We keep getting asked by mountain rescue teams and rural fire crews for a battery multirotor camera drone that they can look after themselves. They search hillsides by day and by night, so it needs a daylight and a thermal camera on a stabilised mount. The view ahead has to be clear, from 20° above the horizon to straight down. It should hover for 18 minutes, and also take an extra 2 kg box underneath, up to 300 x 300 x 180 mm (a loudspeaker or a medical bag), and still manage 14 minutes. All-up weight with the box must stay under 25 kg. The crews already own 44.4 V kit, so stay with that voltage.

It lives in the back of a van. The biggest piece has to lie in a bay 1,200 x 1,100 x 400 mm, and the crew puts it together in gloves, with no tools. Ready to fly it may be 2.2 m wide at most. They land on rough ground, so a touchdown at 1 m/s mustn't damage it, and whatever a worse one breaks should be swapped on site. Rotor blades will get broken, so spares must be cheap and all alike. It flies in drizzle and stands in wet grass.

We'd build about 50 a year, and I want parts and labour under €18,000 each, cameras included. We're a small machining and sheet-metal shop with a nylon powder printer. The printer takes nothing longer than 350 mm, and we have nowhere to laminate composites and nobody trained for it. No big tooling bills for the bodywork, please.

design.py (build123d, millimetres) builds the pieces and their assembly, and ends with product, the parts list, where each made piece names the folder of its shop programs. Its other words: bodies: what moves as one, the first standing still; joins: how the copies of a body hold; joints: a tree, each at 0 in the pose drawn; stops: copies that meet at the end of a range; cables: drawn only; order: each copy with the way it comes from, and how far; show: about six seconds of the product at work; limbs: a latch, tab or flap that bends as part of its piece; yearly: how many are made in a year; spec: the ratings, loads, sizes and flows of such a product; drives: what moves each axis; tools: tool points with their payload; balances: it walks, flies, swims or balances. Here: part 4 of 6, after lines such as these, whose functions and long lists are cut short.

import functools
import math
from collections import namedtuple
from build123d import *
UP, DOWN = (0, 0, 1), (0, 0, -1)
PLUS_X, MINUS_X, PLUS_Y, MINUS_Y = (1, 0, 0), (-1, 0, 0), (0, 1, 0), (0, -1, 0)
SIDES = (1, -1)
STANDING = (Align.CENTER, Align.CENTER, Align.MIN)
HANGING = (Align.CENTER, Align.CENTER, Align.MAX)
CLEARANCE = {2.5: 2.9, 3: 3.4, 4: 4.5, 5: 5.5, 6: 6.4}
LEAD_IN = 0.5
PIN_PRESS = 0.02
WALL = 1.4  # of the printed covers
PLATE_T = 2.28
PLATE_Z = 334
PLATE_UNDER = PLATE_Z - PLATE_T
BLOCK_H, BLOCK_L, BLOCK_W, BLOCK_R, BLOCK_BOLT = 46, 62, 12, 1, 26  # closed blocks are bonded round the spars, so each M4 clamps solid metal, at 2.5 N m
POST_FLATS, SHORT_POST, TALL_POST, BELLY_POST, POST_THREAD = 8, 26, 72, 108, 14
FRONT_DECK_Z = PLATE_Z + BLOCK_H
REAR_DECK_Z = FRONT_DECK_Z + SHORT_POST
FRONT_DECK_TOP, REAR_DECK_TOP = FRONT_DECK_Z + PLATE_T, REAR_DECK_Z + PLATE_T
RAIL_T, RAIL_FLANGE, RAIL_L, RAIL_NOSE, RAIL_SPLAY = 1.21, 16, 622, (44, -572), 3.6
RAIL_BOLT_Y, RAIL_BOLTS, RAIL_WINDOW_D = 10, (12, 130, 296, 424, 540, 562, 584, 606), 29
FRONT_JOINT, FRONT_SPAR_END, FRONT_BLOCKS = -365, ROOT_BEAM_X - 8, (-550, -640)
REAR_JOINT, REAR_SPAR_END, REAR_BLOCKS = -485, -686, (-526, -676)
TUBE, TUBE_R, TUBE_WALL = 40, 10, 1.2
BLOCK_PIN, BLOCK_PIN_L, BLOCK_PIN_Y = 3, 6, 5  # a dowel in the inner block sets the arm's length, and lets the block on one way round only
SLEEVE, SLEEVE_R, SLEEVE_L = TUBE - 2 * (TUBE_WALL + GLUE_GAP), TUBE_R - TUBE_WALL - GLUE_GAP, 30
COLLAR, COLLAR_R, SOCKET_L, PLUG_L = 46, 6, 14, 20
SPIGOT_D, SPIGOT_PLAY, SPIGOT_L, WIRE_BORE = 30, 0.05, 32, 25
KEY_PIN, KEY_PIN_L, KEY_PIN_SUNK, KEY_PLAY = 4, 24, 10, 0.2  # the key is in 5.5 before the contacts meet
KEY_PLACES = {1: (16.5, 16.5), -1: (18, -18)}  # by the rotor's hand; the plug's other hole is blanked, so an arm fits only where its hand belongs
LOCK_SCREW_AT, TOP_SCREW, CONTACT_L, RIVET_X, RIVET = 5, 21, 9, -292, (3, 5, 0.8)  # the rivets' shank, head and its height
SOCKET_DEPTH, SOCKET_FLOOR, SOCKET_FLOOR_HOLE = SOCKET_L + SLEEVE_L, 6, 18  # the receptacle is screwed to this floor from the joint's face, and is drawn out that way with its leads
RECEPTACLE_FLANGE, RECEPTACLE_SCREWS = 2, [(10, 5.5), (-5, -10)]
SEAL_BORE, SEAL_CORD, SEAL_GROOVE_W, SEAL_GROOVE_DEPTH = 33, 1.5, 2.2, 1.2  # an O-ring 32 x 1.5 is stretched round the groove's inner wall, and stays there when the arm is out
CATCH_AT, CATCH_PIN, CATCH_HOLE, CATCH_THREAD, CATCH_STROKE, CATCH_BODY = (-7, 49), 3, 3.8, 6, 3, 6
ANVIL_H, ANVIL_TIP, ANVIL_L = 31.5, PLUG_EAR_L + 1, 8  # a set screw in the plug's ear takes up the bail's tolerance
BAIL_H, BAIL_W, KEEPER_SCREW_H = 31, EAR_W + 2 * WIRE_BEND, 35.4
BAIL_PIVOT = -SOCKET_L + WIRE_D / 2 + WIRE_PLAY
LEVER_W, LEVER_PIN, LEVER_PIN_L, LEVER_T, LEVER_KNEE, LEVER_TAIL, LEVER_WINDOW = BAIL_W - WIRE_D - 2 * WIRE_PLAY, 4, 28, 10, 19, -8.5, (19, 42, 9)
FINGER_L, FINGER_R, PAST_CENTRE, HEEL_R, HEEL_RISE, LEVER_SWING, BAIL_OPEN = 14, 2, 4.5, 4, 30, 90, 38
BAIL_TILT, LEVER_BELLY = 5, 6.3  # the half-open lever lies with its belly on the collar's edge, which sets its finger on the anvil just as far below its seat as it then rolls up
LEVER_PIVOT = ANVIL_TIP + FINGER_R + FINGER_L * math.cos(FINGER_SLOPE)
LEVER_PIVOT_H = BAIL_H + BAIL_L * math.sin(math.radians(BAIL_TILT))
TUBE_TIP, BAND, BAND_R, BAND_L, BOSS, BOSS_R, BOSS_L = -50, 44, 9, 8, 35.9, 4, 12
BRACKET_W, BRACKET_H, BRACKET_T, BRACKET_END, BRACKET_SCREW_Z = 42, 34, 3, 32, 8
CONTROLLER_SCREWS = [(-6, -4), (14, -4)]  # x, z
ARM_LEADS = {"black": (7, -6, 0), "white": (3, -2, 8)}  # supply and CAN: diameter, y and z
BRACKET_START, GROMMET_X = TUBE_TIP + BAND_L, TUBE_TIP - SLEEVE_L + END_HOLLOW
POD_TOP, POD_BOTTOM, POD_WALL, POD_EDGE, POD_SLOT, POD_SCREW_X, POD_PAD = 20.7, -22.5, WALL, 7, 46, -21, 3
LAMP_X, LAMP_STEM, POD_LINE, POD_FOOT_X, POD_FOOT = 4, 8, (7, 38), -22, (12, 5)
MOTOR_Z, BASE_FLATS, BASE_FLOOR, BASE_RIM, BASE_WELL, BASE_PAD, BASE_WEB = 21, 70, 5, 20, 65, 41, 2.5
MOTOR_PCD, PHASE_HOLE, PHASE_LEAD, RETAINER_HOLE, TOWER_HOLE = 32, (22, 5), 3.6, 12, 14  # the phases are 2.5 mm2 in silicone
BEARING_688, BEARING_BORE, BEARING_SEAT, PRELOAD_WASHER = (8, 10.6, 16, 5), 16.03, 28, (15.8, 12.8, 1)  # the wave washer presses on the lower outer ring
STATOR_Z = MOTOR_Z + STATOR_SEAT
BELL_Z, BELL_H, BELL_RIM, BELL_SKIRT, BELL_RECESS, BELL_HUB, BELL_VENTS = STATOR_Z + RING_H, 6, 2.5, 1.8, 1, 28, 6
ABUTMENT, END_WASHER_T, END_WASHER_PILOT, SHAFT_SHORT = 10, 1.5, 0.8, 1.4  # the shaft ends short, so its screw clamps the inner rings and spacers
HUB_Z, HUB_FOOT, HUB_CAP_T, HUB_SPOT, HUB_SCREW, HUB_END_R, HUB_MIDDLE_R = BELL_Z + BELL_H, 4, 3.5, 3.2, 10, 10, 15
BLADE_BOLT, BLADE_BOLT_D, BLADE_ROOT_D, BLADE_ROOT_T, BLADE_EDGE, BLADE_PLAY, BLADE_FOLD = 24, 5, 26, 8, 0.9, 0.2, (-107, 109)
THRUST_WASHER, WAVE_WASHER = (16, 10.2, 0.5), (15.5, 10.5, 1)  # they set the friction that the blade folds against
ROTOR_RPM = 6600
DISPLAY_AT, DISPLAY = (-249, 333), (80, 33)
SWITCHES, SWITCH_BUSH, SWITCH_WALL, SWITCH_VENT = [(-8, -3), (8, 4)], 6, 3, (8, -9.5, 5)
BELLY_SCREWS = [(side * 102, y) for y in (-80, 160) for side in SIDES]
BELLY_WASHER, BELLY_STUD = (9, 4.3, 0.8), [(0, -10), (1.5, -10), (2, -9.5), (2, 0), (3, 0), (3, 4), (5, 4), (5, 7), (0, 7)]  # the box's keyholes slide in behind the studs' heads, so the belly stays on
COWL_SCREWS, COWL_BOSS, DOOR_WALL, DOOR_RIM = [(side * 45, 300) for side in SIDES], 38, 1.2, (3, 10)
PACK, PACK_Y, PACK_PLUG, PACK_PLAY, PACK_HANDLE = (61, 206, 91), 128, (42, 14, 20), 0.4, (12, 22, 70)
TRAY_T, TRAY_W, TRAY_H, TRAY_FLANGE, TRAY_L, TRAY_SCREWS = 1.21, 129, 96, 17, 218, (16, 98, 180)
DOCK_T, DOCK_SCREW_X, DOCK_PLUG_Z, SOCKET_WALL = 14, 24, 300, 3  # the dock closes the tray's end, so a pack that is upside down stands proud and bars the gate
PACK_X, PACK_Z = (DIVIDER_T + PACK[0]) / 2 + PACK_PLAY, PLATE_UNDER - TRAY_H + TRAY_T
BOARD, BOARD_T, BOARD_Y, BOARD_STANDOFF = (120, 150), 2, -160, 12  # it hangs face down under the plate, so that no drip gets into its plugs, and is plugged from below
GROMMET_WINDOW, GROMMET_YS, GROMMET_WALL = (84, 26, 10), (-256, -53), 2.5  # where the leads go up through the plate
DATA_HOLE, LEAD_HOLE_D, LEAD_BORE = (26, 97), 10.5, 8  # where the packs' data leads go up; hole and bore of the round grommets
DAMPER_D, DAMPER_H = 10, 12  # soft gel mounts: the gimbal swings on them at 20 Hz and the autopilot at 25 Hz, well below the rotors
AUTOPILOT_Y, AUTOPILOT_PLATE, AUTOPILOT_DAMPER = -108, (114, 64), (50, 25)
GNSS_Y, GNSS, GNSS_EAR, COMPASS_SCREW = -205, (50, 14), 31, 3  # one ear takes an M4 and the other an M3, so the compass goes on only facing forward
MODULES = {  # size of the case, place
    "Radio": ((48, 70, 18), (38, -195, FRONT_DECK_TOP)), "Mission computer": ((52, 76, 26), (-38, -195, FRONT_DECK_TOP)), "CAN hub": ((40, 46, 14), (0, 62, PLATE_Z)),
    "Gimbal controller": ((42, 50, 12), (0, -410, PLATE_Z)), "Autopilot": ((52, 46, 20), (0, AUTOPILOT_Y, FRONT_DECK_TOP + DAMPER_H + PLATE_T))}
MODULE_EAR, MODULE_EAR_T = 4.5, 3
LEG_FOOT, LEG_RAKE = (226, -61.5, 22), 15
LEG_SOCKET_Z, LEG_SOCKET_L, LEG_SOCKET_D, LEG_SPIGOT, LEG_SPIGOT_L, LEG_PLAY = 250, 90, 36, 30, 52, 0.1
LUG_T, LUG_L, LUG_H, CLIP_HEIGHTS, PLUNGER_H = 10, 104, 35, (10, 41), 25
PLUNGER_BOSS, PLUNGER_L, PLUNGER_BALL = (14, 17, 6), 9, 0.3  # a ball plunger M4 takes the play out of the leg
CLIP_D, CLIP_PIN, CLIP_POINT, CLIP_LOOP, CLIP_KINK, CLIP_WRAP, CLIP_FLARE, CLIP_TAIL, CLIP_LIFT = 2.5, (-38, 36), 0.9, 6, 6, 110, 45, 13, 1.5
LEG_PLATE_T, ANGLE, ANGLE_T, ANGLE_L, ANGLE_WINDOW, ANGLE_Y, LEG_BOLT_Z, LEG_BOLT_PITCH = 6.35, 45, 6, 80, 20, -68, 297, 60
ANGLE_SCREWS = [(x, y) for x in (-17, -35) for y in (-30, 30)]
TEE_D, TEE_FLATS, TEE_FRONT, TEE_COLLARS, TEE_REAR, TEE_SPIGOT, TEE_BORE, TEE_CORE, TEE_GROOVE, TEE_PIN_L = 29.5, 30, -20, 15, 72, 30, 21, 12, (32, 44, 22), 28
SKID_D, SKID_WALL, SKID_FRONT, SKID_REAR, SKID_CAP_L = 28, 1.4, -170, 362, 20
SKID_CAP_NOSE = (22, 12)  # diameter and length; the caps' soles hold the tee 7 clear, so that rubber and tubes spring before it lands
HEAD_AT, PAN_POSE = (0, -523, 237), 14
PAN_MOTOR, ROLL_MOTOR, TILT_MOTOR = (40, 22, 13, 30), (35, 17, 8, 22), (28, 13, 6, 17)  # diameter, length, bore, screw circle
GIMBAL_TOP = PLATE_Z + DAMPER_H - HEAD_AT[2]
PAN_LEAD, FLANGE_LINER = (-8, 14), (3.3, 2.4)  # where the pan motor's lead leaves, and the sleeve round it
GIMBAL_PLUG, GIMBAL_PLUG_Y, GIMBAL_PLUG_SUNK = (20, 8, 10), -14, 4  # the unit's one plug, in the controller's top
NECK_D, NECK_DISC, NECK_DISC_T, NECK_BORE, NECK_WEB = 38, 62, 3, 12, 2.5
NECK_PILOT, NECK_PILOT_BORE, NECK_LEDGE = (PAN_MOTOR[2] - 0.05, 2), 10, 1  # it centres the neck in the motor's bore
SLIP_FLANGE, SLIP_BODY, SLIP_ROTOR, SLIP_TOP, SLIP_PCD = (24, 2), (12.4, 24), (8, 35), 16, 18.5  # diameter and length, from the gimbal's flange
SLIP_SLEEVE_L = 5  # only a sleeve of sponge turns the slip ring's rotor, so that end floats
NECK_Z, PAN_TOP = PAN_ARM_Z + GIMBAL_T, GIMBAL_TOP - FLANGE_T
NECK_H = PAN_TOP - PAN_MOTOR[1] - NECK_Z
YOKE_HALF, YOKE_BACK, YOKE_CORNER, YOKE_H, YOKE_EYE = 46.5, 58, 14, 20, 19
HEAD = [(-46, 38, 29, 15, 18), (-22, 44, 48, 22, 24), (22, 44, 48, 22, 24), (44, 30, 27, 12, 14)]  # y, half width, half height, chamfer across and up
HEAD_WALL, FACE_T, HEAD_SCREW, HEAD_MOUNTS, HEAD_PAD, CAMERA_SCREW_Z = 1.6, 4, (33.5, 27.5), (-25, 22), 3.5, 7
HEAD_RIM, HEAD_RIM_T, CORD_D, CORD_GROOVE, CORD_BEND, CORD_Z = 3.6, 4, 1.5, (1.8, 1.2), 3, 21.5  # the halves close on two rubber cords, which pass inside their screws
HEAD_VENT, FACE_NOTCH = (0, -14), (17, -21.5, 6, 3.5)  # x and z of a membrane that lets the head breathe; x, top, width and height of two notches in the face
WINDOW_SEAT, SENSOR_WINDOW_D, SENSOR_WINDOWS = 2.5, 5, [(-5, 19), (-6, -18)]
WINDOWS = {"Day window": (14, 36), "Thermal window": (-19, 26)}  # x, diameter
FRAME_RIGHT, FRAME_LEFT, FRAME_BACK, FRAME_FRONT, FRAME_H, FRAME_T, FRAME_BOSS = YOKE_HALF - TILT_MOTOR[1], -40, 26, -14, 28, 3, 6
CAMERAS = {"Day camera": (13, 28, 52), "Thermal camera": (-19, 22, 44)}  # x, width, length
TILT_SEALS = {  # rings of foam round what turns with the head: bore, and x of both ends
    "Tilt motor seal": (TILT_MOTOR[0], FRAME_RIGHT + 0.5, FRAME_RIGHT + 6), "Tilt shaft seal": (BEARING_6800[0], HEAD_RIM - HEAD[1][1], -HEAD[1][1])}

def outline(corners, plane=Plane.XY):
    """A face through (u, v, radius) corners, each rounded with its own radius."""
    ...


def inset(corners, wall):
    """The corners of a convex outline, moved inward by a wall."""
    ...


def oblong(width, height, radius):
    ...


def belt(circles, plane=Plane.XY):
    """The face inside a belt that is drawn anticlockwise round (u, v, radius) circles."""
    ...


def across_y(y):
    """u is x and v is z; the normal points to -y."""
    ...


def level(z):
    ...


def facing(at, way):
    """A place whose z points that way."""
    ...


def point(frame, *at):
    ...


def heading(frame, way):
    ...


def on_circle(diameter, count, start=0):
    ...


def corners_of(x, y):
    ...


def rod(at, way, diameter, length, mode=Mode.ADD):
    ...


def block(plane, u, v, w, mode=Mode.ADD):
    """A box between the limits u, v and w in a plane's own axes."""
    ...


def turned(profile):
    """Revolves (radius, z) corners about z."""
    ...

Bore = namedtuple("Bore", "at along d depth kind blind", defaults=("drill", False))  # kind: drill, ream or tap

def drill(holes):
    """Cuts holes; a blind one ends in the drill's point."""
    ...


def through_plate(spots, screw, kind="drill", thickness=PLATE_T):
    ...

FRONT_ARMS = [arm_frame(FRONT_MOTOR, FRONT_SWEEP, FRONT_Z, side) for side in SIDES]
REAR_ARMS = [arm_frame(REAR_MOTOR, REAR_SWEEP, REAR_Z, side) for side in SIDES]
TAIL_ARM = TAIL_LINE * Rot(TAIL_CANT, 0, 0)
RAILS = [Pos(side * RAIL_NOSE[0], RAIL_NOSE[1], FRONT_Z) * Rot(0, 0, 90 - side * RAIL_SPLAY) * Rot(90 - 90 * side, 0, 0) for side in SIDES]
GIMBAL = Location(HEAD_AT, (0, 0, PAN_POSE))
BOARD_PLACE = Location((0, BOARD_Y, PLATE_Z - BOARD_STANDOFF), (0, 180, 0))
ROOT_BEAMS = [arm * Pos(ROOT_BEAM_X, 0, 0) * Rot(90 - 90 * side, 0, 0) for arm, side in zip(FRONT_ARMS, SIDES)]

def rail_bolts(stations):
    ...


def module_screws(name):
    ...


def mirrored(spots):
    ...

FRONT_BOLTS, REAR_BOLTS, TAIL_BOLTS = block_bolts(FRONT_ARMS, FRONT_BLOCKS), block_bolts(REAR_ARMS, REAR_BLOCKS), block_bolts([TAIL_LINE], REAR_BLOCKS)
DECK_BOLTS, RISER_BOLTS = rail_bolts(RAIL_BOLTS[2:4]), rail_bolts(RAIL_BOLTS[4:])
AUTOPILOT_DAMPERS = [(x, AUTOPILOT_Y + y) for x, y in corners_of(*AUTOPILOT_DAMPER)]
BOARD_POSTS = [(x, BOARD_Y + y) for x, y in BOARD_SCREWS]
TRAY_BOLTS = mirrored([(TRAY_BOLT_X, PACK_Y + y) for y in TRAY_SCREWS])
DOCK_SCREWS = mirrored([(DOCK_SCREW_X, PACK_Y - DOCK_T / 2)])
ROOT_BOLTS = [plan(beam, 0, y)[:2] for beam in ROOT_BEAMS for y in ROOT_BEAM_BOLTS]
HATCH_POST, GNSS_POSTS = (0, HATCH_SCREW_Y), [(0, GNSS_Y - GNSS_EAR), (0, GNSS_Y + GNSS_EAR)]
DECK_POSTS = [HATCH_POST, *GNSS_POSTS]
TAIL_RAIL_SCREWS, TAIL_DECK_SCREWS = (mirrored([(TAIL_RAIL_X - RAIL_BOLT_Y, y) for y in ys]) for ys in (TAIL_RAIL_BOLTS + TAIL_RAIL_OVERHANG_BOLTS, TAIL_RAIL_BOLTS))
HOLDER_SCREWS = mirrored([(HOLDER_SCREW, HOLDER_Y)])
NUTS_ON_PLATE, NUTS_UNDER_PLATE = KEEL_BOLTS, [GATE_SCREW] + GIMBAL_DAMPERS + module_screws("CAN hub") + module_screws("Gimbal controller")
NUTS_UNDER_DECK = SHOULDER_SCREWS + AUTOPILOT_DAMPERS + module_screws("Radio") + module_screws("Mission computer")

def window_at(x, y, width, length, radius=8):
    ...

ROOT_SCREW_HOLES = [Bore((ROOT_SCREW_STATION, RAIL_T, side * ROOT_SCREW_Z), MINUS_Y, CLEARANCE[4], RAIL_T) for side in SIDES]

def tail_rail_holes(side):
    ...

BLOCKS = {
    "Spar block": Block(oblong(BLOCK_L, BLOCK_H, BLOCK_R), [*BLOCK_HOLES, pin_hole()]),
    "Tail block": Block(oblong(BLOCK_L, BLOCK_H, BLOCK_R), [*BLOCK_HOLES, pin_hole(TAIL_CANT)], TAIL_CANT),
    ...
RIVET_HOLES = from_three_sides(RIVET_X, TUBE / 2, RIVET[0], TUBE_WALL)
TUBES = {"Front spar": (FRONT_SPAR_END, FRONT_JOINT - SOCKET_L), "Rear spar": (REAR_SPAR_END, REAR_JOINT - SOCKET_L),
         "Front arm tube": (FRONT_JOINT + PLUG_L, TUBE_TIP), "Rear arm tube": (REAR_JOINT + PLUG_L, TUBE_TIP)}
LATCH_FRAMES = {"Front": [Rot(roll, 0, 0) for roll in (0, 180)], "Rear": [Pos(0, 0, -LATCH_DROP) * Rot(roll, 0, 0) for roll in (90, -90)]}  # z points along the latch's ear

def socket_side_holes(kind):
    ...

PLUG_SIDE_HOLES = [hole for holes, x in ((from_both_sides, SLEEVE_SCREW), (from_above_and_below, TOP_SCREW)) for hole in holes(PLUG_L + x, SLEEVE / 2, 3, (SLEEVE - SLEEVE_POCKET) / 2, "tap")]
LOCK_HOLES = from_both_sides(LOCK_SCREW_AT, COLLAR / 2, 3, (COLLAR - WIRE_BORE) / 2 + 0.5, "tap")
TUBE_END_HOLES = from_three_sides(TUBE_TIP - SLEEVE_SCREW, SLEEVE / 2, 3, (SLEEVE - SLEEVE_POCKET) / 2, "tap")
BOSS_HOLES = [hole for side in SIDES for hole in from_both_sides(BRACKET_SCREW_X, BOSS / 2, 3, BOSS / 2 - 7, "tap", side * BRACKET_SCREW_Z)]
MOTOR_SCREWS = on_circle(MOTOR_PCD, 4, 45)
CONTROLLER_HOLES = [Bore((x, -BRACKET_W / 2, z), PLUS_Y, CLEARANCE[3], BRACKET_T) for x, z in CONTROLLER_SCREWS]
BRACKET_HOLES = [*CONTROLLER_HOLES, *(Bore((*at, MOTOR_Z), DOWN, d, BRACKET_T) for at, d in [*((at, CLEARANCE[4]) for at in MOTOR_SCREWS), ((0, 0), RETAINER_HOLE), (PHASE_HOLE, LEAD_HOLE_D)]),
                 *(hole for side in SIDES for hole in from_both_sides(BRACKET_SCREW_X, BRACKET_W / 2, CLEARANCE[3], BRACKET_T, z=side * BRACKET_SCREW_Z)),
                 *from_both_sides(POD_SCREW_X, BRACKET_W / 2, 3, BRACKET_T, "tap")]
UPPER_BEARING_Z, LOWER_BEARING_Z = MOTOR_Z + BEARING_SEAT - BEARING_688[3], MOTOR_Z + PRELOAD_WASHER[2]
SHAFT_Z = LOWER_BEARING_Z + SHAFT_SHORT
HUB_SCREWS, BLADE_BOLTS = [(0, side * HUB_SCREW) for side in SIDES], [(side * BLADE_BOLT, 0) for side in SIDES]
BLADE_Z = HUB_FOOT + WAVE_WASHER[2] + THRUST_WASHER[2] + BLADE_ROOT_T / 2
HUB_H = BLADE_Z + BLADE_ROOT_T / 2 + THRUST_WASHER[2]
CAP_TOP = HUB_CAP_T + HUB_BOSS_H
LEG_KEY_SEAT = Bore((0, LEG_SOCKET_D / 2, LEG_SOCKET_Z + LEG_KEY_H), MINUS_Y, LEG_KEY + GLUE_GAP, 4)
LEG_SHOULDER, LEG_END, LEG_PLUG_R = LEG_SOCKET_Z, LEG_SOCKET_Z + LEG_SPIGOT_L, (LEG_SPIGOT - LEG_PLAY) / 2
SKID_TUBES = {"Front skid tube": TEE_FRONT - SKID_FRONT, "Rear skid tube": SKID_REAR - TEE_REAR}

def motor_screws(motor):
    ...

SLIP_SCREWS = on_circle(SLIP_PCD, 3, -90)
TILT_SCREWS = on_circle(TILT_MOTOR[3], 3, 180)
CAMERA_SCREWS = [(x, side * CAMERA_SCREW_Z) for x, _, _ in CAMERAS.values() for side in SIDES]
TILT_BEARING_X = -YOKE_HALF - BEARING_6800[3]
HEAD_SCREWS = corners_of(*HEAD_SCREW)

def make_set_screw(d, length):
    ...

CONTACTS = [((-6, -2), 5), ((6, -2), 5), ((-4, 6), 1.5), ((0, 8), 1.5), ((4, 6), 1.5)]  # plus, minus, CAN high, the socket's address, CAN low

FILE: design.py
def make_arm_receptacle():
    back, face = -SOCKET_DEPTH, -SPIGOT_L - 0.5
    with BuildPart() as receptacle:
        rod((back, 0, 0), PLUS_X, SPIGOT_D - 0.2, face - back)
        drill([Bore((face, y, z), MINUS_X, diameter + 0.5, CONTACT_L) for (y, z), diameter in CONTACTS])
        chamfer([e for hole in receptacle.faces().sort_by(Axis.X)[-1].inner_wires() for e in hole.edges()], 0.8)
        drill([Bore((face, *at), MINUS_X, d, depth) for at in RECEPTACLE_SCREWS for d, depth in ((CLEARANCE[2.5], face - back), (5.2, face - back - RECEPTACLE_FLANGE))])
    return receptacle.part


def make_speed_controller():
    with BuildPart() as controller:
        block(Plane.XY, (-16, 30), (BRACKET_T - BRACKET_W / 2, -2), (-15, 11))
        for z in (-10, -4, 2):
            block(Plane.XY, (-16, 30), (-5, -2), (z, z + 3), Mode.SUBTRACT)
        for diameter, y, z in ARM_LEADS.values():  # its plugs: supply and CAN, then phases and lamp
            block(Plane.XY, (-22, -16), (y - diameter, y + diameter), (z - diameter / 2 - 1, z + diameter / 2 + 1))
        block(Plane.XY, (-12, -2), (-5, 13), (-9, -2))
        block(Plane.XY, (22, 28), (-5, 2), (-14, -10))
        drill([Bore((x, BRACKET_T - BRACKET_W / 2, z), PLUS_Y, 3, 5) for x, z in CONTROLLER_SCREWS])
    return controller.part


def make_module(name):
    (width, length, height), _ = MODULES[name]
    with BuildPart() as module:
        extrude(outline(oblong(width, length, 4)), height)
        extrude(outline(oblong(12, length + 4 * MODULE_EAR, 4)), MODULE_EAR_T)
        drill(through_plate([(0, side * (length / 2 + MODULE_EAR)) for side in SIDES], 3, thickness=MODULE_EAR_T))
        for side, end in corners_of(1, 1):  # sockets
            block(Plane.XY, (side * 9, side * 17), (end * (length / 2 - 3), end * length / 2), (4, 9), Mode.SUBTRACT)
        if name == "Gimbal controller":
            extrude(outline(window_at(0, GIMBAL_PLUG_Y, *(size - PIN_PRESS for size in GIMBAL_PLUG[:2]), 1.5), level(height)), -GIMBAL_PLUG_SUNK, mode=Mode.SUBTRACT)
        if name == "Mission computer":  # its fan
            rod((0, 0, height), DOWN, 38, 8, Mode.SUBTRACT)
            rod((0, 0, height - 1), DOWN, 14, 7)
            with PolarLocations(12, 7), Locations((0, 0, height - 5)):
                Box(12, 1, 6)
    return module.part


def make_gnss_receiver():
    diameter, height = GNSS
    with BuildPart() as receiver:
        Cylinder(diameter / 2, height, align=STANDING)
        chamfer(receiver.edges().sort_by(Axis.Z)[-1], 5)
        extrude(outline(oblong(12, 2 * (GNSS_EAR + 6), 4)), MODULE_EAR_T)
        drill([Bore((x, y - GNSS_Y, 0), UP, CLEARANCE[screw], MODULE_EAR_T) for (x, y), screw in zip(GNSS_POSTS, (4, COMPASS_SCREW))])
    return receiver.part


def make_skid_cap():
    """The tube ends at z = 0, and +y is down."""
    def section(z, radius, drop):
        return belt([(0, 0, radius), (0, drop, radius - 1)], level(z))

    radius, sole = SKID_D / 2 + 1, LEG_FOOT[2] - SKID_D / 2
    with BuildPart() as cap:
        loft([section(-SKID_CAP_L, radius, 2), section(-12, radius, sole), section(0, radius, sole), section(SKID_CAP_NOSE[1], SKID_CAP_NOSE[0] / 2, 2)], ruled=True)
        rod((0, 0, 0), DOWN, SKID_D, SKID_CAP_L, Mode.SUBTRACT)
    return cap.part


def make_pack():
    width, reach, height = PACK_HANDLE
    with BuildPart() as pack:
        extrude(outline(window_at(PACK[1], PACK[2] / 2, 2 * reach, height, 10), Plane.YZ), width / 2, both=True)
        extrude(outline(window_at(PACK[1], PACK[2] / 2, 2 * reach - 10, height - 10, 5), Plane.YZ), width / 2, both=True, mode=Mode.SUBTRACT)
        extrude(outline(window_at(0, PACK[2] / 2, PACK[0], PACK[2], 4), Plane.XZ), -PACK[1])
        block(level(DOCK_PLUG_Z - PACK_Z), (-PACK_PLUG[0] / 2, PACK_PLUG[0] / 2), (-PACK_PLUG[1], 0), (-PACK_PLUG[2] / 2, PACK_PLUG[2] / 2))
    return pack.part


def make_pack_socket():
    width, depth, height = PACK_PLUG
    with BuildPart() as socket:
        extrude(outline(oblong(width + 2 * SOCKET_WALL, height + 2 * SOCKET_WALL, 1), across_y(-0.5)), DOCK_T + 5.5)
        extrude(outline(oblong(width + 2 * SOCKET_WALL + 4, height + 2 * SOCKET_WALL + 4, 1), across_y(-0.5)), 2)
        block(Plane.XY, (-width / 2 - 0.2, width / 2 + 0.2), (-depth, 0), (-height / 2 - 0.2, height / 2 + 0.2), Mode.SUBTRACT)
        chamfer(socket.faces().sort_by(Axis.Y)[-1].inner_wires()[0].edges(), 2)
    return socket.part


def make_plate_grommet():
    """z = 0 is the plate's top."""
    window = oblong(*GROMMET_WINDOW)
    with BuildPart() as grommet:
        extrude(outline(inset(window, -GROMMET_WALL)), 1.5)
        extrude(outline(window), -PLATE_T - 1.5)
        extrude(outline(inset(window, GROMMET_WALL)), 5, both=True, mode=Mode.SUBTRACT)
    return grommet.part


def make_display():
    with BuildPart() as display:
        extrude(outline(oblong(*DISPLAY, 1)), -WALL - 1)
        extrude(outline(oblong(DISPLAY[0] + 8, DISPLAY[1] + 8, 2), level(-WALL)), -7)
    return display.part


def make_switch(tip):
    with BuildPart() as switch:
        turned([(0, -SWITCH_WALL), (SWITCH_BUSH / 2, -SWITCH_WALL), (SWITCH_BUSH / 2, 5), *tip])
        with Locations((0, 0, -SWITCH_WALL)):
            Box(13, 9, 10, align=HANGING)
            Box(10, 0.8, 15, align=HANGING)
    return switch.part


def make_antenna(height):
    with BuildPart() as antenna:
        turned([(0, -6), (3, -6), (3, 0), (5.5, 0), (5, 0.3 * height), (2.8, height), (0, height)])
        rod((-15, 0, height), PLUS_X, 5.8, 30)
    return antenna.part


def thread_depth(motor):
    return min(6, motor[1] / 2 - 2)


def make_motor_half(motor):
    """Stator or rotor of a gimbal motor: its screw face is z = 0, and the two halves meet above it."""
    with BuildPart() as half:
        Cylinder(motor[0] / 2, motor[1] / 2 - 0.05, align=STANDING)
        Hole(motor[2] / 2)
        drill([Bore((x, y, 0), UP, 2.5, thread_depth(motor)) for x, y in motor_screws(motor)])
    return half.part


def make_slip_ring():
    with BuildPart() as ring:
        Cylinder(SLIP_FLANGE[0] / 2, SLIP_FLANGE[1], align=STANDING)
        rod((0, 0, -SLIP_BODY[1]), UP, SLIP_BODY[0], SLIP_BODY[1] + SLIP_TOP)
        drill(through_plate(SLIP_SCREWS, 2.5, thickness=SLIP_FLANGE[1]))
    return ring.part


def make_slip_ring_rotor():
    with BuildPart() as rotor:
        rod((0, 0, -SLIP_ROTOR[1]), UP, SLIP_ROTOR[0], SLIP_ROTOR[1] - SLIP_BODY[1] - 0.1)
    return rotor.part


def make_camera(name):
    _, width, length = CAMERAS[name]
    with BuildPart() as camera:
        extrude(outline(oblong(width, width, 2), Plane.XZ), length - 16)
        rod((0, 16 - length, 0), MINUS_Y, width - 1, 16 + 12)
        drill([Bore((0, 0, side * CAMERA_SCREW_Z), MINUS_Y, 2.5, 4.5) for side in SIDES])
    return camera.part


def make_box(width, length, height):
    with BuildPart() as box:
        extrude(outline(oblong(width, length, 1.5)), height)
    return box.part


def make_belly_stud():
    """Its shoulder clamps the belly, and the box hangs on its head."""
    with BuildPart() as screw:
        turned(BELLY_STUD)
        with BuildSketch(level(BELLY_STUD[-1][1])):
            RegularPolygon(1.5, 6, major_radius=False)
        extrude(amount=-2.5, mode=Mode.SUBTRACT)
    return screw.part


def make_plunger():
    """Its ball is drawn pushed back."""
    with BuildPart() as plunger:
        add(make_set_screw(4, PLUNGER_L))
        with Locations((0, 0, 1.25 - PLUNGER_L - PLUNGER_BALL)):
            Sphere(1.25)
    return plunger.part


# ---------------------------------------------------------------- where each copy lies, and in which order it is fitted

PLACES, BODIES, JOINS, JOINTS, LIMBS, STOPS, DRIVES, CABLES = {}, {"frame": []}, [], [], [], [], [], []


def listed(vector):
    return [round(v, 4) for v in vector]


class Bench:
    """Copies that are put together in one frame, one step after the other."""

    def __init__(self, frame=Location(), body="frame"):
        self.frame, self.body, self.steps = frame, body, []

    def turned_to(self, frame, body=None):
        """The same work, seen in another frame."""
        other = Bench(frame, body or self.body)
        other.steps = self.steps
        return other

    def copy(self, piece, place=Location(), body=None):
        PLACES.setdefault(piece, []).append(self.frame * place)
        name = f"{piece}-{len(PLACES[piece])}"
        BODIES.setdefault(body or self.body, []).append(name)
        return name

    def fit(self, names, way=UP, travel=150, **more):
        self.steps.append({"put": names, **({"from": listed(heading(self.frame, tuple(way))), "travel": travel} if self.steps and "path" not in more else {}), **more})

    def put(self, piece, place=Location(), way=UP, travel=150, join=None, body=None):
        name = self.copy(piece, place, body)
        self.fit([name], way, travel)
        if join:
            JOINS.append([name, *join])
        return name

    def put_all(self, piece, spots, way=UP, travel=60, join=None):
        """Screws, nuts and the like: z points the way that they come from."""
        names = [self.copy(piece, facing(at, way)) for at in spots]
        self.fit(names, way, travel)
        JOINS.extend([name, *join] for name in names if join)
        return names

    def screw(self, piece, holes, out=0.0):
        for hole in holes:
            self.put_all(piece, [Vector(hole.at) - Vector(hole.along) * out], -Vector(hole.along))

    def take(self, name, other, way=UP, travel=200, **more):
        self.steps.append({"group": name, "steps": other.steps})
        self.fit(["@" + name], way, travel, **more)


def at_height(spots, z):
    return [(x, y, z) for x, y, *_ in spots]


def joint(name, kind, on, frame, at, axis, **more):
    JOINTS.append({"name": name, "type": kind, "on": on, "moves": name, "at": listed(point(frame, *at)), "axis": listed(heading(frame, axis)), **more})


def run(*points, body="frame", frame=Location()):
    """A stretch of cable on one body: each point is a place and a heading."""
    return [[body, listed(point(frame, *at)), listed(heading(frame, way).normalized())] for at, way in points]


def cable(diameter, colour, *runs):
    CABLES.append({"d": diameter, "finish": colour + " rubber", "through": [spot for stretch in runs for spot in stretch]})


def twin_cable(diameter, colour, aside, *runs):
    """Two leads side by side; aside is the way from one to the other where they start."""
    spots = [spot for stretch in runs for spot in stretch]
    for side in SIDES:
        off, last, through = Vector(aside) * (side * 0.55 * diameter), Vector(spots[0][2]), []
        for body, at, way in spots:
            off -= (last + Vector(way)) * (off.dot(Vector(way)) / (1 + last.dot(Vector(way))))
            through.append([body, listed(Vector(at) + off), way])
            last = Vector(way)
        cable(diameter, colour, through)


SLEEVE_M3, M3, M3_LONG, M4 = "Sleeve screw M3x5, thread lock", "Screw M3x6, thread lock", "Screw M3x8, thread lock", "Screw M4x12, thread lock"
M25, M25_LONG = "Gimbal screw M2.5x6, thread lock", "Gimbal screw M2.5x8, nylon patch"
Arm = namedtuple("Arm", "name frame kind hand blades")
ARMS = [Arm("right front", FRONT_ARMS[0], "Front", 1, 66), Arm("left front", FRONT_ARMS[1], "Front", -1, 121), Arm("right rear", REAR_ARMS[0], "Rear", -1, 119),
        Arm("left rear", REAR_ARMS[1], "Rear", 1, 0), Arm("tail", TAIL_ARM, "Rear", -1, 170)]
LATCHES = {}


def collar_frame(arm):
    return arm.frame * Pos(FRONT_JOINT if arm.kind == "Front" else REAR_JOINT, 0, 0)


def rotor_frame(arm):
    """On the motor's axis, with x along a blade."""
    way = heading(arm.frame, PLUS_X)
    return arm.frame * Rot(0, 0, arm.blades - math.degrees(math.atan2(way.Y, way.X)))


def fit_bails(bench, arm):
    for k, frame in enumerate(LATCH_FRAMES[arm.kind], 1):
        name, latch = f"{arm.name} latch {k}", bench.turned_to(collar_frame(arm) * frame)
        bail = latch.copy("Latch bail", Pos(BAIL_PIVOT, 0, BAIL_H) * Rot(0, -BAIL_TILT, 0), name + " bail")
        latch.fit([bail], path=[listed(heading(latch.frame, move)) for move in ((-4, 0, 0), (0, 0, 40))])
        latch.put_all("Motor screw M4x8, thread lock", [(-SOCKET_L, 0, KEEPER_SCREW_H)], MINUS_X, 20)
        LATCHES.setdefault(arm.name, []).append((name, latch.frame))


def motor(arm, body):
    """Base, bearings, stator and bell, on the bracket with the speed controller."""
    rotor = arm.name + " rotor"
    bench, bell = Bench(arm.frame, body), Bench(rotor_frame(arm), rotor)
    base = bench.put("Motor base", Pos(0, 0, MOTOR_Z))
    inner_rings = []
    for z in (UPPER_BEARING_Z, LOWER_BEARING_Z):
        outer, inner = bench.copy("Motor bearing", Pos(0, 0, z)), bench.copy("Motor bearing inner ring", Pos(0, 0, z), rotor)
        bench.fit([outer, inner], DOWN, 40)
        JOINS.append([outer, base, "glue"])  # the retaining compound sets while the wave washer holds the preload
        inner_rings.append(inner)
        if z == UPPER_BEARING_Z:
            bench.put("Bearing spacer", Pos(0, 0, LOWER_BEARING_Z + BEARING_688[3]), DOWN, 40, body=rotor)
    stator = bench.put("Motor stator", Pos(0, 0, STATOR_Z), UP, 40, (base, "glue"))
    top = bell.put("Motor bell", Pos(0, 0, BELL_Z))
    shaft = bell.put("Motor shaft", Pos(0, 0, SHAFT_Z), UP, 40, (top, "press"))
    bell.put("Bell spacer", Pos(0, 0, MOTOR_Z + BEARING_SEAT), DOWN, 40)
    ring = bell.put("Magnet ring", Pos(0, 0, STATOR_Z), DOWN, 40, (top, "glue"))
    JOINS.extend([inner, shaft, "press"] for inner in inner_rings)  # a push fit, clamped between the spacers and the washer
    bench.take(arm.name + " bell", bell, UP, 60)
    bench.put("Shaft washer", Pos(0, 0, LOWER_BEARING_Z), DOWN, 20, body=rotor)
    bench.put(M4, facing((0, 0, LOWER_BEARING_Z - END_WASHER_T), DOWN), DOWN, 20, body=rotor)
    bench.put("Bearing wave washer", Pos(0, 0, MOTOR_Z), DOWN, 20)
    bracket = bench.put("Motor bracket", way=DOWN, travel=40)
    bench.put_all("Motor screw M4x8, thread lock", at_height(MOTOR_SCREWS, MOTOR_Z - BRACKET_T), DOWN)
    bench.put("Phase grommet", Pos(*PHASE_HOLE, MOTOR_Z - BRACKET_T), DOWN, 50, (bracket, "press"))
    bench.put("Speed controller", way=DOWN, travel=50)
    bench.screw(M3, CONTROLLER_HOLES)
    joint(rotor, "hinge", body, arm.frame, (0, 0, STATOR_Z), (0, 0, arm.hand))
    DRIVES.append({"joint": rotor, "by": [stator, ring], "rated": 2.08, "peak": 2.97, "speed": ROTOR_RPM * 6})
    return bench


def fit_rotor(bench, arm):
    hub = Bench(rotor_frame(arm) * Pos(0, 0, HUB_Z), arm.name + " rotor")
    middle = hub.put("Rotor hub")
    for k, turn in enumerate((0, 180), 1):  # a blade folds on its pin for transport, against the friction of the wave washer
        name, side = f"{arm.name} blade {k}", hub.turned_to(hub.frame * Rot(0, 0, turn))
        side.put("Blade pin", Pos(BLADE_BOLT, 0, 0), DOWN, 30, (middle, "press"))
        side.put("Blade wave washer", Pos(BLADE_BOLT, 0, HUB_FOOT), UP, 30)
        washer = side.put("Blade washer", Pos(BLADE_BOLT, 0, HUB_FOOT + WAVE_WASHER[2]), UP, 30)
        blade = side.put("Blade CCW" if arm.hand > 0 else "Blade CW", Pos(0, 0, BLADE_Z), UP, 40, body=name)
        side.put("Blade washer", Pos(BLADE_BOLT, 0, BLADE_Z + BLADE_ROOT_T / 2), UP, 30)
        joint(name, "hinge", hub.body, side.frame, (BLADE_BOLT, 0, BLADE_Z), (0, 0, arm.hand), range=list(BLADE_FOLD), holds_by=[washer, blade])
        STOPS.extend({"joint": name, "at": angle, "between": [blade, middle]} for angle in BLADE_FOLD)
    hub.put("Hub cap", Pos(0, 0, HUB_H), UP, 40)
    hub.put_all("Blade bolt M5x10, thread lock", at_height(BLADE_BOLTS, HUB_H + HUB_CAP_T))
    bench.take(arm.name + " blades", hub, UP, 60)
    bench.turned_to(hub.frame, hub.body).put_all("Hub screw M3x20, thread lock", at_height(HUB_SCREWS, HUB_H + CAP_TOP - HUB_SPOT))

def fit_latch(aircraft, name, frame, anvil, plug, tube):
    """Returns the lever and the moves that open it."""
    latch, side = aircraft.turned_to(frame, name + " lever"), -1 if heading(frame, PLUS_Y).Z < -0.5 else 1
    lever = latch.put("Latch lever", way=UP, travel=50)
    latch.put("Lever pin", facing((LEVER_PIVOT, -LEVER_PIN_L / 2, LEVER_PIVOT_H), PLUS_Y), (0, -side, 0), 40, (lever, "glue"))
    cheek = facing((CATCH_AT[0], side * LEVER_W / 2, CATCH_AT[1]), (0, side, 0))
    catch = [latch.copy("Safety catch, thread lock", cheek), latch.copy("Safety catch pin", cheek, name + " catch")]
    latch.fit(catch, path=[listed(heading(frame, move)) for move in ((0, side * 12, 0), (0, 0, 40))])
    opened = {name + " catch": CATCH_STROKE}
    joint(name + " catch", "slide", name + " lever", frame * cheek, (0, 0, 0), UP, range=[0, CATCH_STROKE], holds_by=catch)
    joint(name + " lever", "hinge", name + " bail", frame, (LEVER_PIVOT, 0, LEVER_PIVOT_H), PLUS_Y, range=[0, LEVER_SWING], after=opened, holds_by=[lever, anvil])
    opened = {**opened, name + " lever": LEVER_SWING}
    joint(name + " bail", "hinge", "frame", frame, (BAIL_PIVOT, 0, BAIL_H), MINUS_Y, slack=True, after=opened)
    STOPS.extend([{"joint": name + " lever", "at": 0, "between": [lever, plug]}, {"joint": name + " lever", "at": LEVER_SWING, "between": [lever, tube]}])
    return lever, {**opened, name + " bail": BAIL_OPEN}


def lay_arm_cables(arm):
    inside = dict(body=arm.name + " arm", frame=arm.frame)
    plug = (FRONT_JOINT if arm.kind == "Front" else REAR_JOINT) + 2 * LOCK_SCREW_AT - SPIGOT_L
    for colour, (diameter, y, z) in ARM_LEADS.items():  # with slack in the tube, to draw their plugs out
        waves = [((plug + 90 + 55 * k, y / 2 + 9 * (-1) ** k, z), PLUS_X) for k in range(4)]
        cable(diameter, colour, run(((plug, y / 2, z / 2), PLUS_X), ((plug + 36, y / 2, z / 2), PLUS_X), *waves, ((GROMMET_X - 4, y, z), PLUS_X), ((-22, y, z), PLUS_X), **inside))
    for k, (x, y) in zip((1, 0, -1), on_circle(1.17 * PHASE_LEAD, 3, 60)):
        start = (-2, PHASE_HOLE[1] + k * (PHASE_LEAD + 1), -5.5)
        cable(PHASE_LEAD, "orange", run((start, PLUS_X), *(((PHASE_HOLE[0] + x, PHASE_HOLE[1] + y, z), UP) for z in (MOTOR_Z - 6, STATOR_Z - 1.5)), **inside))
    for x, colour in ((-1, "red"), (1, "black")):  # the loop lets the pod hang clear while its plug is joined
        cable(1.5, colour, run(((25 + x, 2, -12), PLUS_Y), ((12, 26 + x, -17), MINUS_X), ((-14 - x, 15, -17), MINUS_Y), ((-6, 7 - x, -15), (1, 0, 0.6)),
                               ((LAMP_X - 3, 4 - x, -11), (1, -0.5, 0)), ((LAMP_X + 2, 1 - x, POD_BOTTOM + 4), DOWN), **inside))


def fit_arm(aircraft, arm):
    body, collar = arm.name + " arm", collar_frame(arm)
    plug_bench = Bench(collar, body)
    plug = plug_bench.put(arm.kind + " plug collar")
    plug_bench.put("Arm plug", way=MINUS_X, travel=60)  # the tips of the two lock screws hold it
    plug_bench.put("Blanking pin", facing((LEAD_IN, *KEY_PLACES[-arm.hand]), PLUS_X), MINUS_X, 20, (plug, "glue"))
    anvils = [plug_bench.put("Latch anvil M5x8, nylon patch", frame * facing((ANVIL_TIP - ANVIL_L, 0, ANVIL_H), MINUS_X), MINUS_X, 20) for frame in LATCH_FRAMES[arm.kind]]
    plug_bench.screw("Lock screw M3x12, thread lock", LOCK_HOLES)
    tube = plug_bench.put(arm.kind + " arm tube", collar.inverse() * arm.frame, PLUS_X, 60, (plug, "glue"))
    plug_bench.screw(SLEEVE_M3, PLUG_SIDE_HOLES, TUBE / 2 - SLEEVE / 2)
    bench = plug_bench.turned_to(arm.frame)
    if arm.kind == "Rear":
        bench.put("Rear fairing", way=PLUS_X, travel=420, join=(tube, "glue"))
        for hole in RIVET_HOLES:
            bench.put_all("Tube rivet", [hole.at], -Vector(hole.along), 20, (tube, "press"))
    tip = Bench(arm.frame, body)
    end = tip.put("Tube end")
    tip.put("Cable grommet", way=MINUS_X, travel=60, join=(end, "press"))
    bench.take(arm.name + " tube end", tip, PLUS_X, 60)
    JOINS.append([end, tube, "glue"])
    bench.screw(SLEEVE_M3, TUBE_END_HOLES, TUBE / 2 - SLEEVE / 2)
    bench.take(arm.name + " motor", motor(arm, body), PLUS_X, 60)
    bench.screw(M3_LONG, BOSS_HOLES, BRACKET_W / 2 - BOSS / 2)
    pod = Bench(arm.frame, body)
    shell = pod.put("Pod")
    pod.put("Navigation lamp", Pos(LAMP_X, 0, POD_BOTTOM), DOWN, 20, (shell, "glue"))
    if arm.kind == "Rear":
        pod.put_all("Pod foot", [(POD_FOOT_X, 0, POD_BOTTOM)], DOWN, 20, (shell, "glue"))
    bench.take(arm.name + " pod", pod, DOWN, 70)
    bench.screw(M3, BRACKET_HOLES[-2:], POD_PAD)
    aircraft.take(body, bench, heading(arm.frame, PLUS_X), 140)
    after = {}
    for (name, frame), anvil in zip(LATCHES[arm.name], anvils):
        lever, opened = fit_latch(aircraft, name, frame, anvil, plug, tube)
        after.update(opened)
    joint(body, "slide", "frame", collar, (0, 0, 0), PLUS_X, range=[0, 45], comes_out=True, after=after, holds_by=[lever, anvil])
    fit_rotor(aircraft, arm)
    lay_arm_cables(arm)


def fit_spars(aircraft, arms, piece, stations):
    """The blocks cure on the spar while they are bolted to a jig plate."""
    for arm in arms:
        bench = Bench(collar_frame(arm))
        socket, straight = bench.put(arm.kind + " socket collar"), bench.turned_to(arm.frame)
        bench.put("Key pin", facing((-KEY_PIN_SUNK, *KEY_PLACES[arm.hand]), PLUS_X), PLUS_X, 20, (socket, "press"))
        spar = straight.put(arm.kind + " spar", way=MINUS_X, travel=60, join=(socket, "glue"))
        for x in stations:
            seat = straight.put(piece, Location((x, 0, 0), (-BLOCKS[piece].cant, 0, 0)), MINUS_X, 200, (spar, "glue"))
        straight.put("Block pin", Pos(stations[-1], BLOCK_PIN_Y, BLOCK_H / 2 - BLOCK_PIN_L), UP, 10, (seat, "glue"))
        if arm.kind == "Front":
            straight.put("Root beam", arm.frame.inverse() * ROOT_BEAMS[ARMS.index(arm)], MINUS_X, 40, (spar, "glue"))
        straight.put("Spar bush", Pos(TUBES[arm.kind + " spar"][0], 0, 0), MINUS_X, 20, (spar, "glue"))
        bench.put("Arm receptacle", way=PLUS_X, travel=70)
        bench.put_all(M25, [(RECEPTACLE_FLANGE - SOCKET_DEPTH, *at) for at in RECEPTACLE_SCREWS], PLUS_X)
        bench.put("Collar seal", facing((SEAL_CORD / 2 - SEAL_GROOVE_DEPTH, 0, 0), PLUS_X), PLUS_X, 20)
        if arm.kind == "Rear":
            bench.screw("Sleeve washer", socket_side_holes("Rear"), TUBE / 2 - SLEEVE / 2)  # they keep the screws' tips off the spigot
            bench.screw(SLEEVE_M3, socket_side_holes("Rear"), TUBE / 2 - SLEEVE / 2 + 0.5)
            fit_bails(bench, arm)
        aircraft.take(arm.name + " spar", bench)


def fit_module(bench, name):
    bench.put(name, Pos(*MODULES[name][1]))
    bench.put_all(M3_LONG, at_height(module_screws(name), MODULES[name][1][2] + MODULE_EAR_T))


def fit_power_board(aircraft):
    aircraft.put("Power board", BOARD_PLACE, DOWN, 130)
    aircraft.put_all(M3, at_height(BOARD_POSTS, BOARD_PLACE.position.Z - BOARD_T), DOWN, 130)


def fit_frame(aircraft):
    plate = aircraft.put("Lower plate", Pos(0, 0, PLATE_UNDER))
    aircraft.put_all("Clinch nut", at_height(NUTS_ON_PLATE, PLATE_Z), UP, 20, (plate, "press"))
    aircraft.put_all("Clinch nut", at_height(NUTS_UNDER_PLATE, PLATE_UNDER), DOWN, 20, (plate, "press"))
    standoffs = [aircraft.copy("Board standoff", facing(at, DOWN)) for at in at_height(BOARD_POSTS, PLATE_Z)]
    aircraft.fit(standoffs, UP, 20)
    JOINS.extend([standoff, plate, "press"] for standoff in standoffs)
    for y in GROMMET_YS:
        aircraft.put("Plate grommet", Pos(0, y, PLATE_Z), UP, 20, (plate, "press"))
    for x, y in mirrored([DATA_HOLE]):
        aircraft.put("Data grommet", facing((x, y, PLATE_Z), DOWN), UP, 20, (plate, "press"))
    for side, word in zip(SIDES, ("Right", "Left")):
        rail = Bench()
        name = rail.put(f"{word} tail rail")
        for way in (UP, DOWN):
            nuts = [rail.copy("Clinch nut", facing(Vector(hole.at) + Vector(way) * RAIL_T, way)) for hole in tail_rail_holes(side) if hole.along == way]
            rail.fit(nuts, path=[[0, 0, 4 * way[2]], [-20 * side, 0, 0]])
            JOINS.extend([nut, name, "press"] for nut in nuts)
        aircraft.take(name.lower(), rail)
    for side, frame in zip(SIDES, RAILS):
        rail = Bench(frame)
        name = rail.put("Rail")
        for up, stations in ((-side, RAIL_BOLTS), (side, RAIL_BOLTS[2:])):
            nuts = [rail.copy("Clinch nut", facing((x, RAIL_BOLT_Y, up * (BLOCK_H / 2 - RAIL_T)), (0, 0, -up))) for x in stations]
            rail.fit(nuts, path=[listed(heading(frame, move)) for move in ((0, 0, -4 * up), (0, 20, 0))])
            JOINS.extend([nut, name, "press"] for nut in nuts)
        aircraft.take(name.lower(), rail)
    aircraft.put_all(M3, at_height(rail_bolts(RAIL_BOLTS) + TAIL_RAIL_SCREWS, PLATE_UNDER), DOWN)
    fit_module(aircraft, "CAN hub")
    fit_module(aircraft, "Gimbal controller")
    fit_spars(aircraft, ARMS[:2], "Spar block", FRONT_BLOCKS)
    fit_spars(aircraft, ARMS[2:4], "Rear block", REAR_BLOCKS)
    for frame in RAILS:
        aircraft.turned_to(frame).screw("Root screw M4x10, thread lock", ROOT_SCREW_HOLES)
    aircraft.put_all("Short post", at_height(COWL_SCREWS, PLATE_Z))
    aircraft.put_all("Tall post", at_height(TAIL_BOLTS, PLATE_Z), travel=100)
    aircraft.put_all(M4, at_height(ROOT_BOLTS + REAR_BOLTS + COWL_SCREWS + TAIL_BOLTS, PLATE_UNDER), DOWN)
    aircraft.put_all("Belly post", at_height(BELLY_SCREWS, PLATE_UNDER), DOWN)
    aircraft.put_all(M4, at_height(BELLY_SCREWS, PLATE_Z))
    dock = Bench()
    name = dock.put("Battery dock")
    dock.put_all("Long insert M3", at_height(DOCK_SCREWS, PLATE_UNDER), join=(name, "press"))
    for side in SIDES:
        dock.put("Pack socket", Pos(side * PACK_X, PACK_Y, DOCK_PLUG_Z), PLUS_Y, 200, (name, "glue"))
    aircraft.take("dock", dock, DOWN, 130)
    holder = Bench()
    holder.put_all("Long insert M3", at_height(HOLDER_SCREWS, PLATE_UNDER), join=(holder.put("Lead holder"), "press"))
    aircraft.take("lead holder", holder, DOWN, 130)
    aircraft.put_all(M3_LONG, at_height(DOCK_SCREWS + HOLDER_SCREWS, PLATE_Z), travel=100)
    aircraft.put("Battery tray", Pos(0, PACK_Y, PLATE_UNDER), DOWN, 130)
    aircraft.put_all("Tray screw M3x10", at_height(TRAY_BOLTS, PLATE_Z), travel=100)
    aircraft.put_all("Lock nut M3", at_height(TRAY_BOLTS, PLATE_UNDER - TRAY_T), DOWN, 130)
    aircraft.put("Leg plate", Pos(0, 0, PLATE_UNDER - LEG_PLATE_T), DOWN, 130)
    aircraft.put("Leg plate", Location((0, 0, PLATE_UNDER), (0, 180, 0)), DOWN, 130)
    deck = Bench()
    name = deck.put("Front deck", Pos(0, 0, FRONT_DECK_Z))
    deck.put_all("Clinch nut", at_height(NUTS_UNDER_DECK, FRONT_DECK_Z), DOWN, 20, (name, "press"))
    deck.put_all("Tall post", at_height(DECK_POSTS[:2], FRONT_DECK_TOP))
    deck.put_all("Compass post", at_height(DECK_POSTS[2:], FRONT_DECK_TOP))
    deck.put_all(M4, at_height(DECK_POSTS, FRONT_DECK_Z), DOWN)
    aircraft.take("front deck", deck)
    aircraft.put_all("Block bolt M4x55, thread lock", at_height(FRONT_BOLTS, FRONT_DECK_TOP), travel=140)
    aircraft.put_all(M3, at_height(DECK_BOLTS, FRONT_DECK_TOP), travel=100)
    aircraft.put_all(M4, at_height(ROOT_BOLTS, FRONT_DECK_TOP), travel=100)
    for side, (x, y) in zip(SIDES, rail_bolts(RAIL_BOLTS[4:5])):
        aircraft.put("Deck riser", Location((x, y, FRONT_DECK_TOP), (0, 0, 90 - side * RAIL_SPLAY)), travel=100)
    aircraft.put("Rear deck", Pos(0, 0, REAR_DECK_Z))
    aircraft.put_all(M4, at_height(REAR_BOLTS, REAR_DECK_TOP), travel=100)
    aircraft.put_all(M3, at_height(TAIL_DECK_SCREWS, REAR_DECK_TOP), travel=100)
    aircraft.put_all("Deck screw M3x35, thread lock", at_height(RISER_BOLTS, REAR_DECK_TOP), travel=100)
    fit_spars(aircraft, ARMS[4:], "Tail block", REAR_BLOCKS)
    aircraft.put_all("Block bolt M4x55, thread lock", at_height(TAIL_BOLTS, REAR_DECK_TOP + BLOCK_H), travel=100)
    fit_module(aircraft, "Radio")
    fit_module(aircraft, "Mission computer")
    aircraft.put_all("Autopilot damper", at_height(AUTOPILOT_DAMPERS, FRONT_DECK_TOP), travel=100)
    shelf = Bench()
    name = shelf.put("Autopilot plate", Pos(0, AUTOPILOT_Y, FRONT_DECK_TOP + DAMPER_H))
    shelf.put_all("Clinch nut", at_height(module_screws("Autopilot"), FRONT_DECK_TOP + DAMPER_H), DOWN, 20, (name, "press"))
    aircraft.take("autopilot plate", shelf)
    aircraft.put_all(M3, at_height(AUTOPILOT_DAMPERS, FRONT_DECK_TOP + DAMPER_H + PLATE_T), travel=100)
    fit_module(aircraft, "Autopilot")
    aircraft.put("GNSS receiver", Pos(0, GNSS_Y, FRONT_DECK_TOP + TALL_POST))
    for piece, at in zip(("Compass screw M4x12, nylon patch", "Compass screw M3x8, nylon patch"), GNSS_POSTS):
        aircraft.put_all(piece, at_height([at], FRONT_DECK_TOP + TALL_POST + MODULE_EAR_T))
    fit_power_board(aircraft)


def fit_leg_socket(aircraft, frame, angle, side):
    aircraft.put("Leg angle", angle, DOWN, 130)
    aircraft.put_all(M4, [point(angle, x, y, -ANGLE_T) for x, y in ANGLE_SCREWS], DOWN, 130)
    bench = Bench(frame)
    socket = bench.put("Leg socket")
    bench.put("Socket cap", Pos(0, 0, LEG_SOCKET_Z + LEG_SOCKET_L), UP, 30, (socket, "glue"))
    bench.put("Leg key", facing(LEG_KEY_SEAT.at, MINUS_Y), PLUS_Y, 20, (socket, "glue"))
    bench.put("Plunger boss", Pos(0, 0, LEG_SOCKET_Z + PLUNGER_H), MINUS_Y, 20, (socket, "glue"))
    bench.put_all("Leg plunger, thread lock", [(0, -LEG_PLUG_R - PLUNGER_BALL - PLUNGER_L, LEG_SOCKET_Z + PLUNGER_H)], MINUS_Y, 20)
    aircraft.take(socket.lower(), bench, heading(frame, DOWN), 200)
    spots = [(side * LEG_FOOT[0], ANGLE_Y + way * LEG_BOLT_PITCH / 2, LEG_BOLT_Z) for way in SIDES]
    aircraft.put_all("Leg bolt M6x25", [(x + side * LUG_T / 2, y, z) for x, y, z in spots], (side, 0, 0))
    aircraft.put_all("Lock nut M6", [(x - side * (LUG_T / 2 + ANGLE_T), y, z) for x, y, z in spots], (-side, 0, 0), 20)
    return socket


def fit_leg(aircraft, frame, side, socket):
    body = ("right" if side > 0 else "left") + " leg"
    skid = Bench(Location(frame.position, (-90, 0, 0)), body)
    tee = skid.put("Skid tee")
    for name, z, way in (("Front skid tube", TEE_FRONT, DOWN), ("Rear skid tube", TEE_REAR, UP)):
        tube = skid.put(name, facing((0, 0, z), way), way, 60, (tee, "glue"))
        skid.put("Skid cap", Location((0, 0, z + way[2] * SKID_TUBES[name]), (0, 90 - 90 * way[2], 0)), way, 50, (tube, "glue"))
    bench = skid.turned_to(frame)
    ferrule = bench.put("Leg ferrule", travel=40, join=(tee, "glue"))
    bench.put("Tee pin", facing((-TEE_PIN_L / 2, 0, 0), PLUS_X), PLUS_X, 40, (tee, "glue"))
    leg = bench.put("Leg", travel=60, join=(ferrule, "glue"))
    aircraft.take(body, bench, heading(frame, DOWN), LEG_SPIGOT_L + 10)
    after = {}
    for k, z in enumerate(CLIP_HEIGHTS, 1):
        name, place = f"{body} clip {k}", frame * Location((0, 0, LEG_SOCKET_Z + z), (0, 90 - 90 * side, 0))
        clip = aircraft.put("Leg clip", place, (side, 0, 0), 70, body=name)
        root, lifted = (CLIP_PIN[1] + CLIP_LOOP, -CLIP_LOOP, 0), {name + " bow": CLIP_LIFT}
        LIMBS.append({"name": name + " bow", "of": clip, "box": [[-LEG_SOCKET_D, -LEG_SOCKET_D, -CLIP_D], [root[0] + CLIP_D, root[1], CLIP_D]], "at": listed(point(place, *root)), "axis": listed(heading(place, UP)), "range": [0, CLIP_LIFT]})
        joint(name, "slide", "frame", place, (0, 0, 0), PLUS_X, range=[0, 60], comes_out=True, after=lifted, holds_by=[clip, socket])
        after.update({**lifted, name: LEG_PLUG_R - CLIP_PIN[0] + 0.5})
    joint(body, "slide", "frame", frame, (0, 0, LEG_SOCKET_Z), DOWN, range=[0, LEG_SPIGOT_L + 3], comes_out=True, lifted=True, after=after, holds_by=[clip, leg])


def fit_gimbal_motor(bench, name, stator, rotor, on, body, way):
    halves = [bench.copy(f"{name} motor stator", Location(stator), on), bench.copy(f"{name} motor rotor", Location(rotor), body)]
    bench.fit(halves, way, 40)
    return halves


def pan_drive():
    """Flange, motor, slip ring and neck: the top of the gimbal."""
    bench = Bench(Pos(*HEAD_AT))
    flange = bench.put("Gimbal flange", Pos(0, 0, PAN_TOP))
    bench.put("Flange liner", Pos(*PAN_LEAD, PAN_TOP), UP, 20, (flange, "glue"))
    halves = fit_gimbal_motor(bench, "Pan", Plane(origin=(0, 0, PAN_TOP), x_dir=MINUS_X, z_dir=DOWN), level(PAN_TOP - PAN_MOTOR[1]).rotated((0, 0, PAN_POSE)), "frame", "pan", DOWN)
    bench.put_all(M25, at_height(motor_screws(PAN_MOTOR), PAN_TOP + NECK_WEB))
    ring = [bench.copy(piece, Pos(0, 0, GIMBAL_TOP), body) for piece, body in (("Slip ring", "frame"), ("Slip ring rotor", "pan"))]
    bench.fit(ring, UP, 50)
    bench.put_all(M25_LONG, at_height(SLIP_SCREWS, GIMBAL_TOP + SLIP_FLANGE[1]))
    pan = bench.turned_to(GIMBAL, "pan")
    neck = pan.put("Gimbal neck", Pos(0, 0, NECK_Z), DOWN, 80)
    pan.put_all(M25, at_height(motor_screws(PAN_MOTOR), NECK_Z + NECK_H - NECK_WEB), DOWN, 100)
    sleeve = pan.put("Slip ring sleeve", Pos(0, 0, NECK_Z + NECK_H - NECK_LEDGE - SLIP_SLEEVE_L), DOWN, 30, (neck, "press"))
    JOINS.append([ring[1], sleeve, "press"])
    joint("pan", "hinge", "frame", GIMBAL, (0, 0, PAN_TOP - PAN_MOTOR[1] / 2), UP)
    DRIVES.append({"joint": "pan", "by": halves, "rated": 0.15, "peak": 0.3, "speed": 200})
    return pan


def seal_place(name):
    _, start, end = TILT_SEALS[name]
    return facing((start, 0, 0), (end - start, 0, 0))


def camera_head():
    bench = Bench(GIMBAL, "tilt")
    frame = bench.put("Camera frame")
    halves = fit_gimbal_motor(bench, "Tilt", Plane(origin=(YOKE_HALF, 0, 0), x_dir=DOWN, z_dir=MINUS_X), Plane(origin=(FRAME_RIGHT, 0, 0), x_dir=UP, z_dir=PLUS_X), "roll", "tilt", PLUS_X)
    screws = [bench.copy(M25, facing((FRAME_RIGHT - FRAME_T, y, z), MINUS_X)) for y, z in TILT_SCREWS]
    bench.fit(screws, path=[listed(heading(GIMBAL, move)) for move in ((-12, 0, 0), (0, -40, 0))])
    cameras = [bench.put(name, Pos(x, FRAME_BACK - FRAME_T, 0), MINUS_Y, 60) for name, (x, _, _) in CAMERAS.items()]
    bench.put_all(M25, [(x, FRAME_BACK, z) for x, z in CAMERA_SCREWS], PLUS_Y)
    bench.put("Gyro board", Pos(CAMERAS["Day camera"][0], 6, FRAME_H / 2), UP, 30, (cameras[0], "glue"))
    bench.put("Tilt motor seal", seal_place("Tilt motor seal"), PLUS_X, 30, (halves[1], "glue"))
    back = Bench(GIMBAL, "tilt")
    shell = back.put("Head back")
    back.put_all("Insert M3", [(x, 0, z) for x, z in HEAD_SCREWS], MINUS_Y, join=(shell, "press"))
    for roll in (0, 180):
        back.put("Head cord", Location((0, CORD_GROOVE[1] - CORD_D / 2, 0), (roll, 0, 0)), MINUS_Y, 20, (shell, "glue"))
    back.put("Tilt shaft seal", seal_place("Tilt shaft seal"), MINUS_Y, 20, (shell, "glue"))
    back.put_all("Head vent", [(HEAD_VENT[0], HEAD[-1][0], HEAD_VENT[1])], PLUS_Y, 20, (shell, "glue"))
    bench.take("head back", back, PLUS_Y, 80)
    bench.put_all("Sealing screw M2.5x6", [(x, FRAME_BACK + HEAD_PAD, 0) for x in HEAD_MOUNTS], PLUS_Y)
    DRIVES.append({"joint": "tilt", "by": halves, "rated": 0.03, "peak": 0.06, "speed": 200})  # what a 2205 gives; the head hangs near its centre of mass and asks 0.01 N m
    return bench


def close_head(bench):
    """The front goes on last, when the cameras' leads have been drawn through the tilt shaft, sealed in it with silicone and plugged in."""
    front = Bench(GIMBAL, "tilt")
    face = front.put("Head front")
    for name, (x, _) in WINDOWS.items():
        front.put_all(name, [(x, HEAD[0][0] + WINDOW_SEAT, 0)], MINUS_Y, join=(face, "glue"))
    front.put_all("Sensor window", [(x, HEAD[0][0] + WINDOW_SEAT, z) for x, z in SENSOR_WINDOWS], MINUS_Y, join=(face, "glue"))
    bench.take("head front", front, MINUS_Y, 80)
    bench.put_all(M3_LONG, [(x, -HEAD_RIM_T, z) for x, z in HEAD_SCREWS], MINUS_Y)


def tilt_pivot():
    """The shaft is pressed into its bearing on the bench, with the anvil under the inner ring. Returns the bench and the outer ring."""
    bench, seat = Bench(GIMBAL, "tilt"), facing((TILT_BEARING_X, 0, 0), PLUS_X)
    outer, inner = bench.copy("Tilt bearing", seat, "roll"), bench.copy("Tilt bearing inner ring", seat)
    bench.fit([outer, inner])
    shaft = bench.put("Tilt shaft", facing((FRAME_LEFT, 0, 0), MINUS_X), MINUS_X, 40, (inner, "press"))
    bench.put("Tilt liner", facing((FRAME_LEFT + FRAME_BOSS, 0, 0), MINUS_X), MINUS_X, 40, (shaft, "glue"))
    return bench, outer
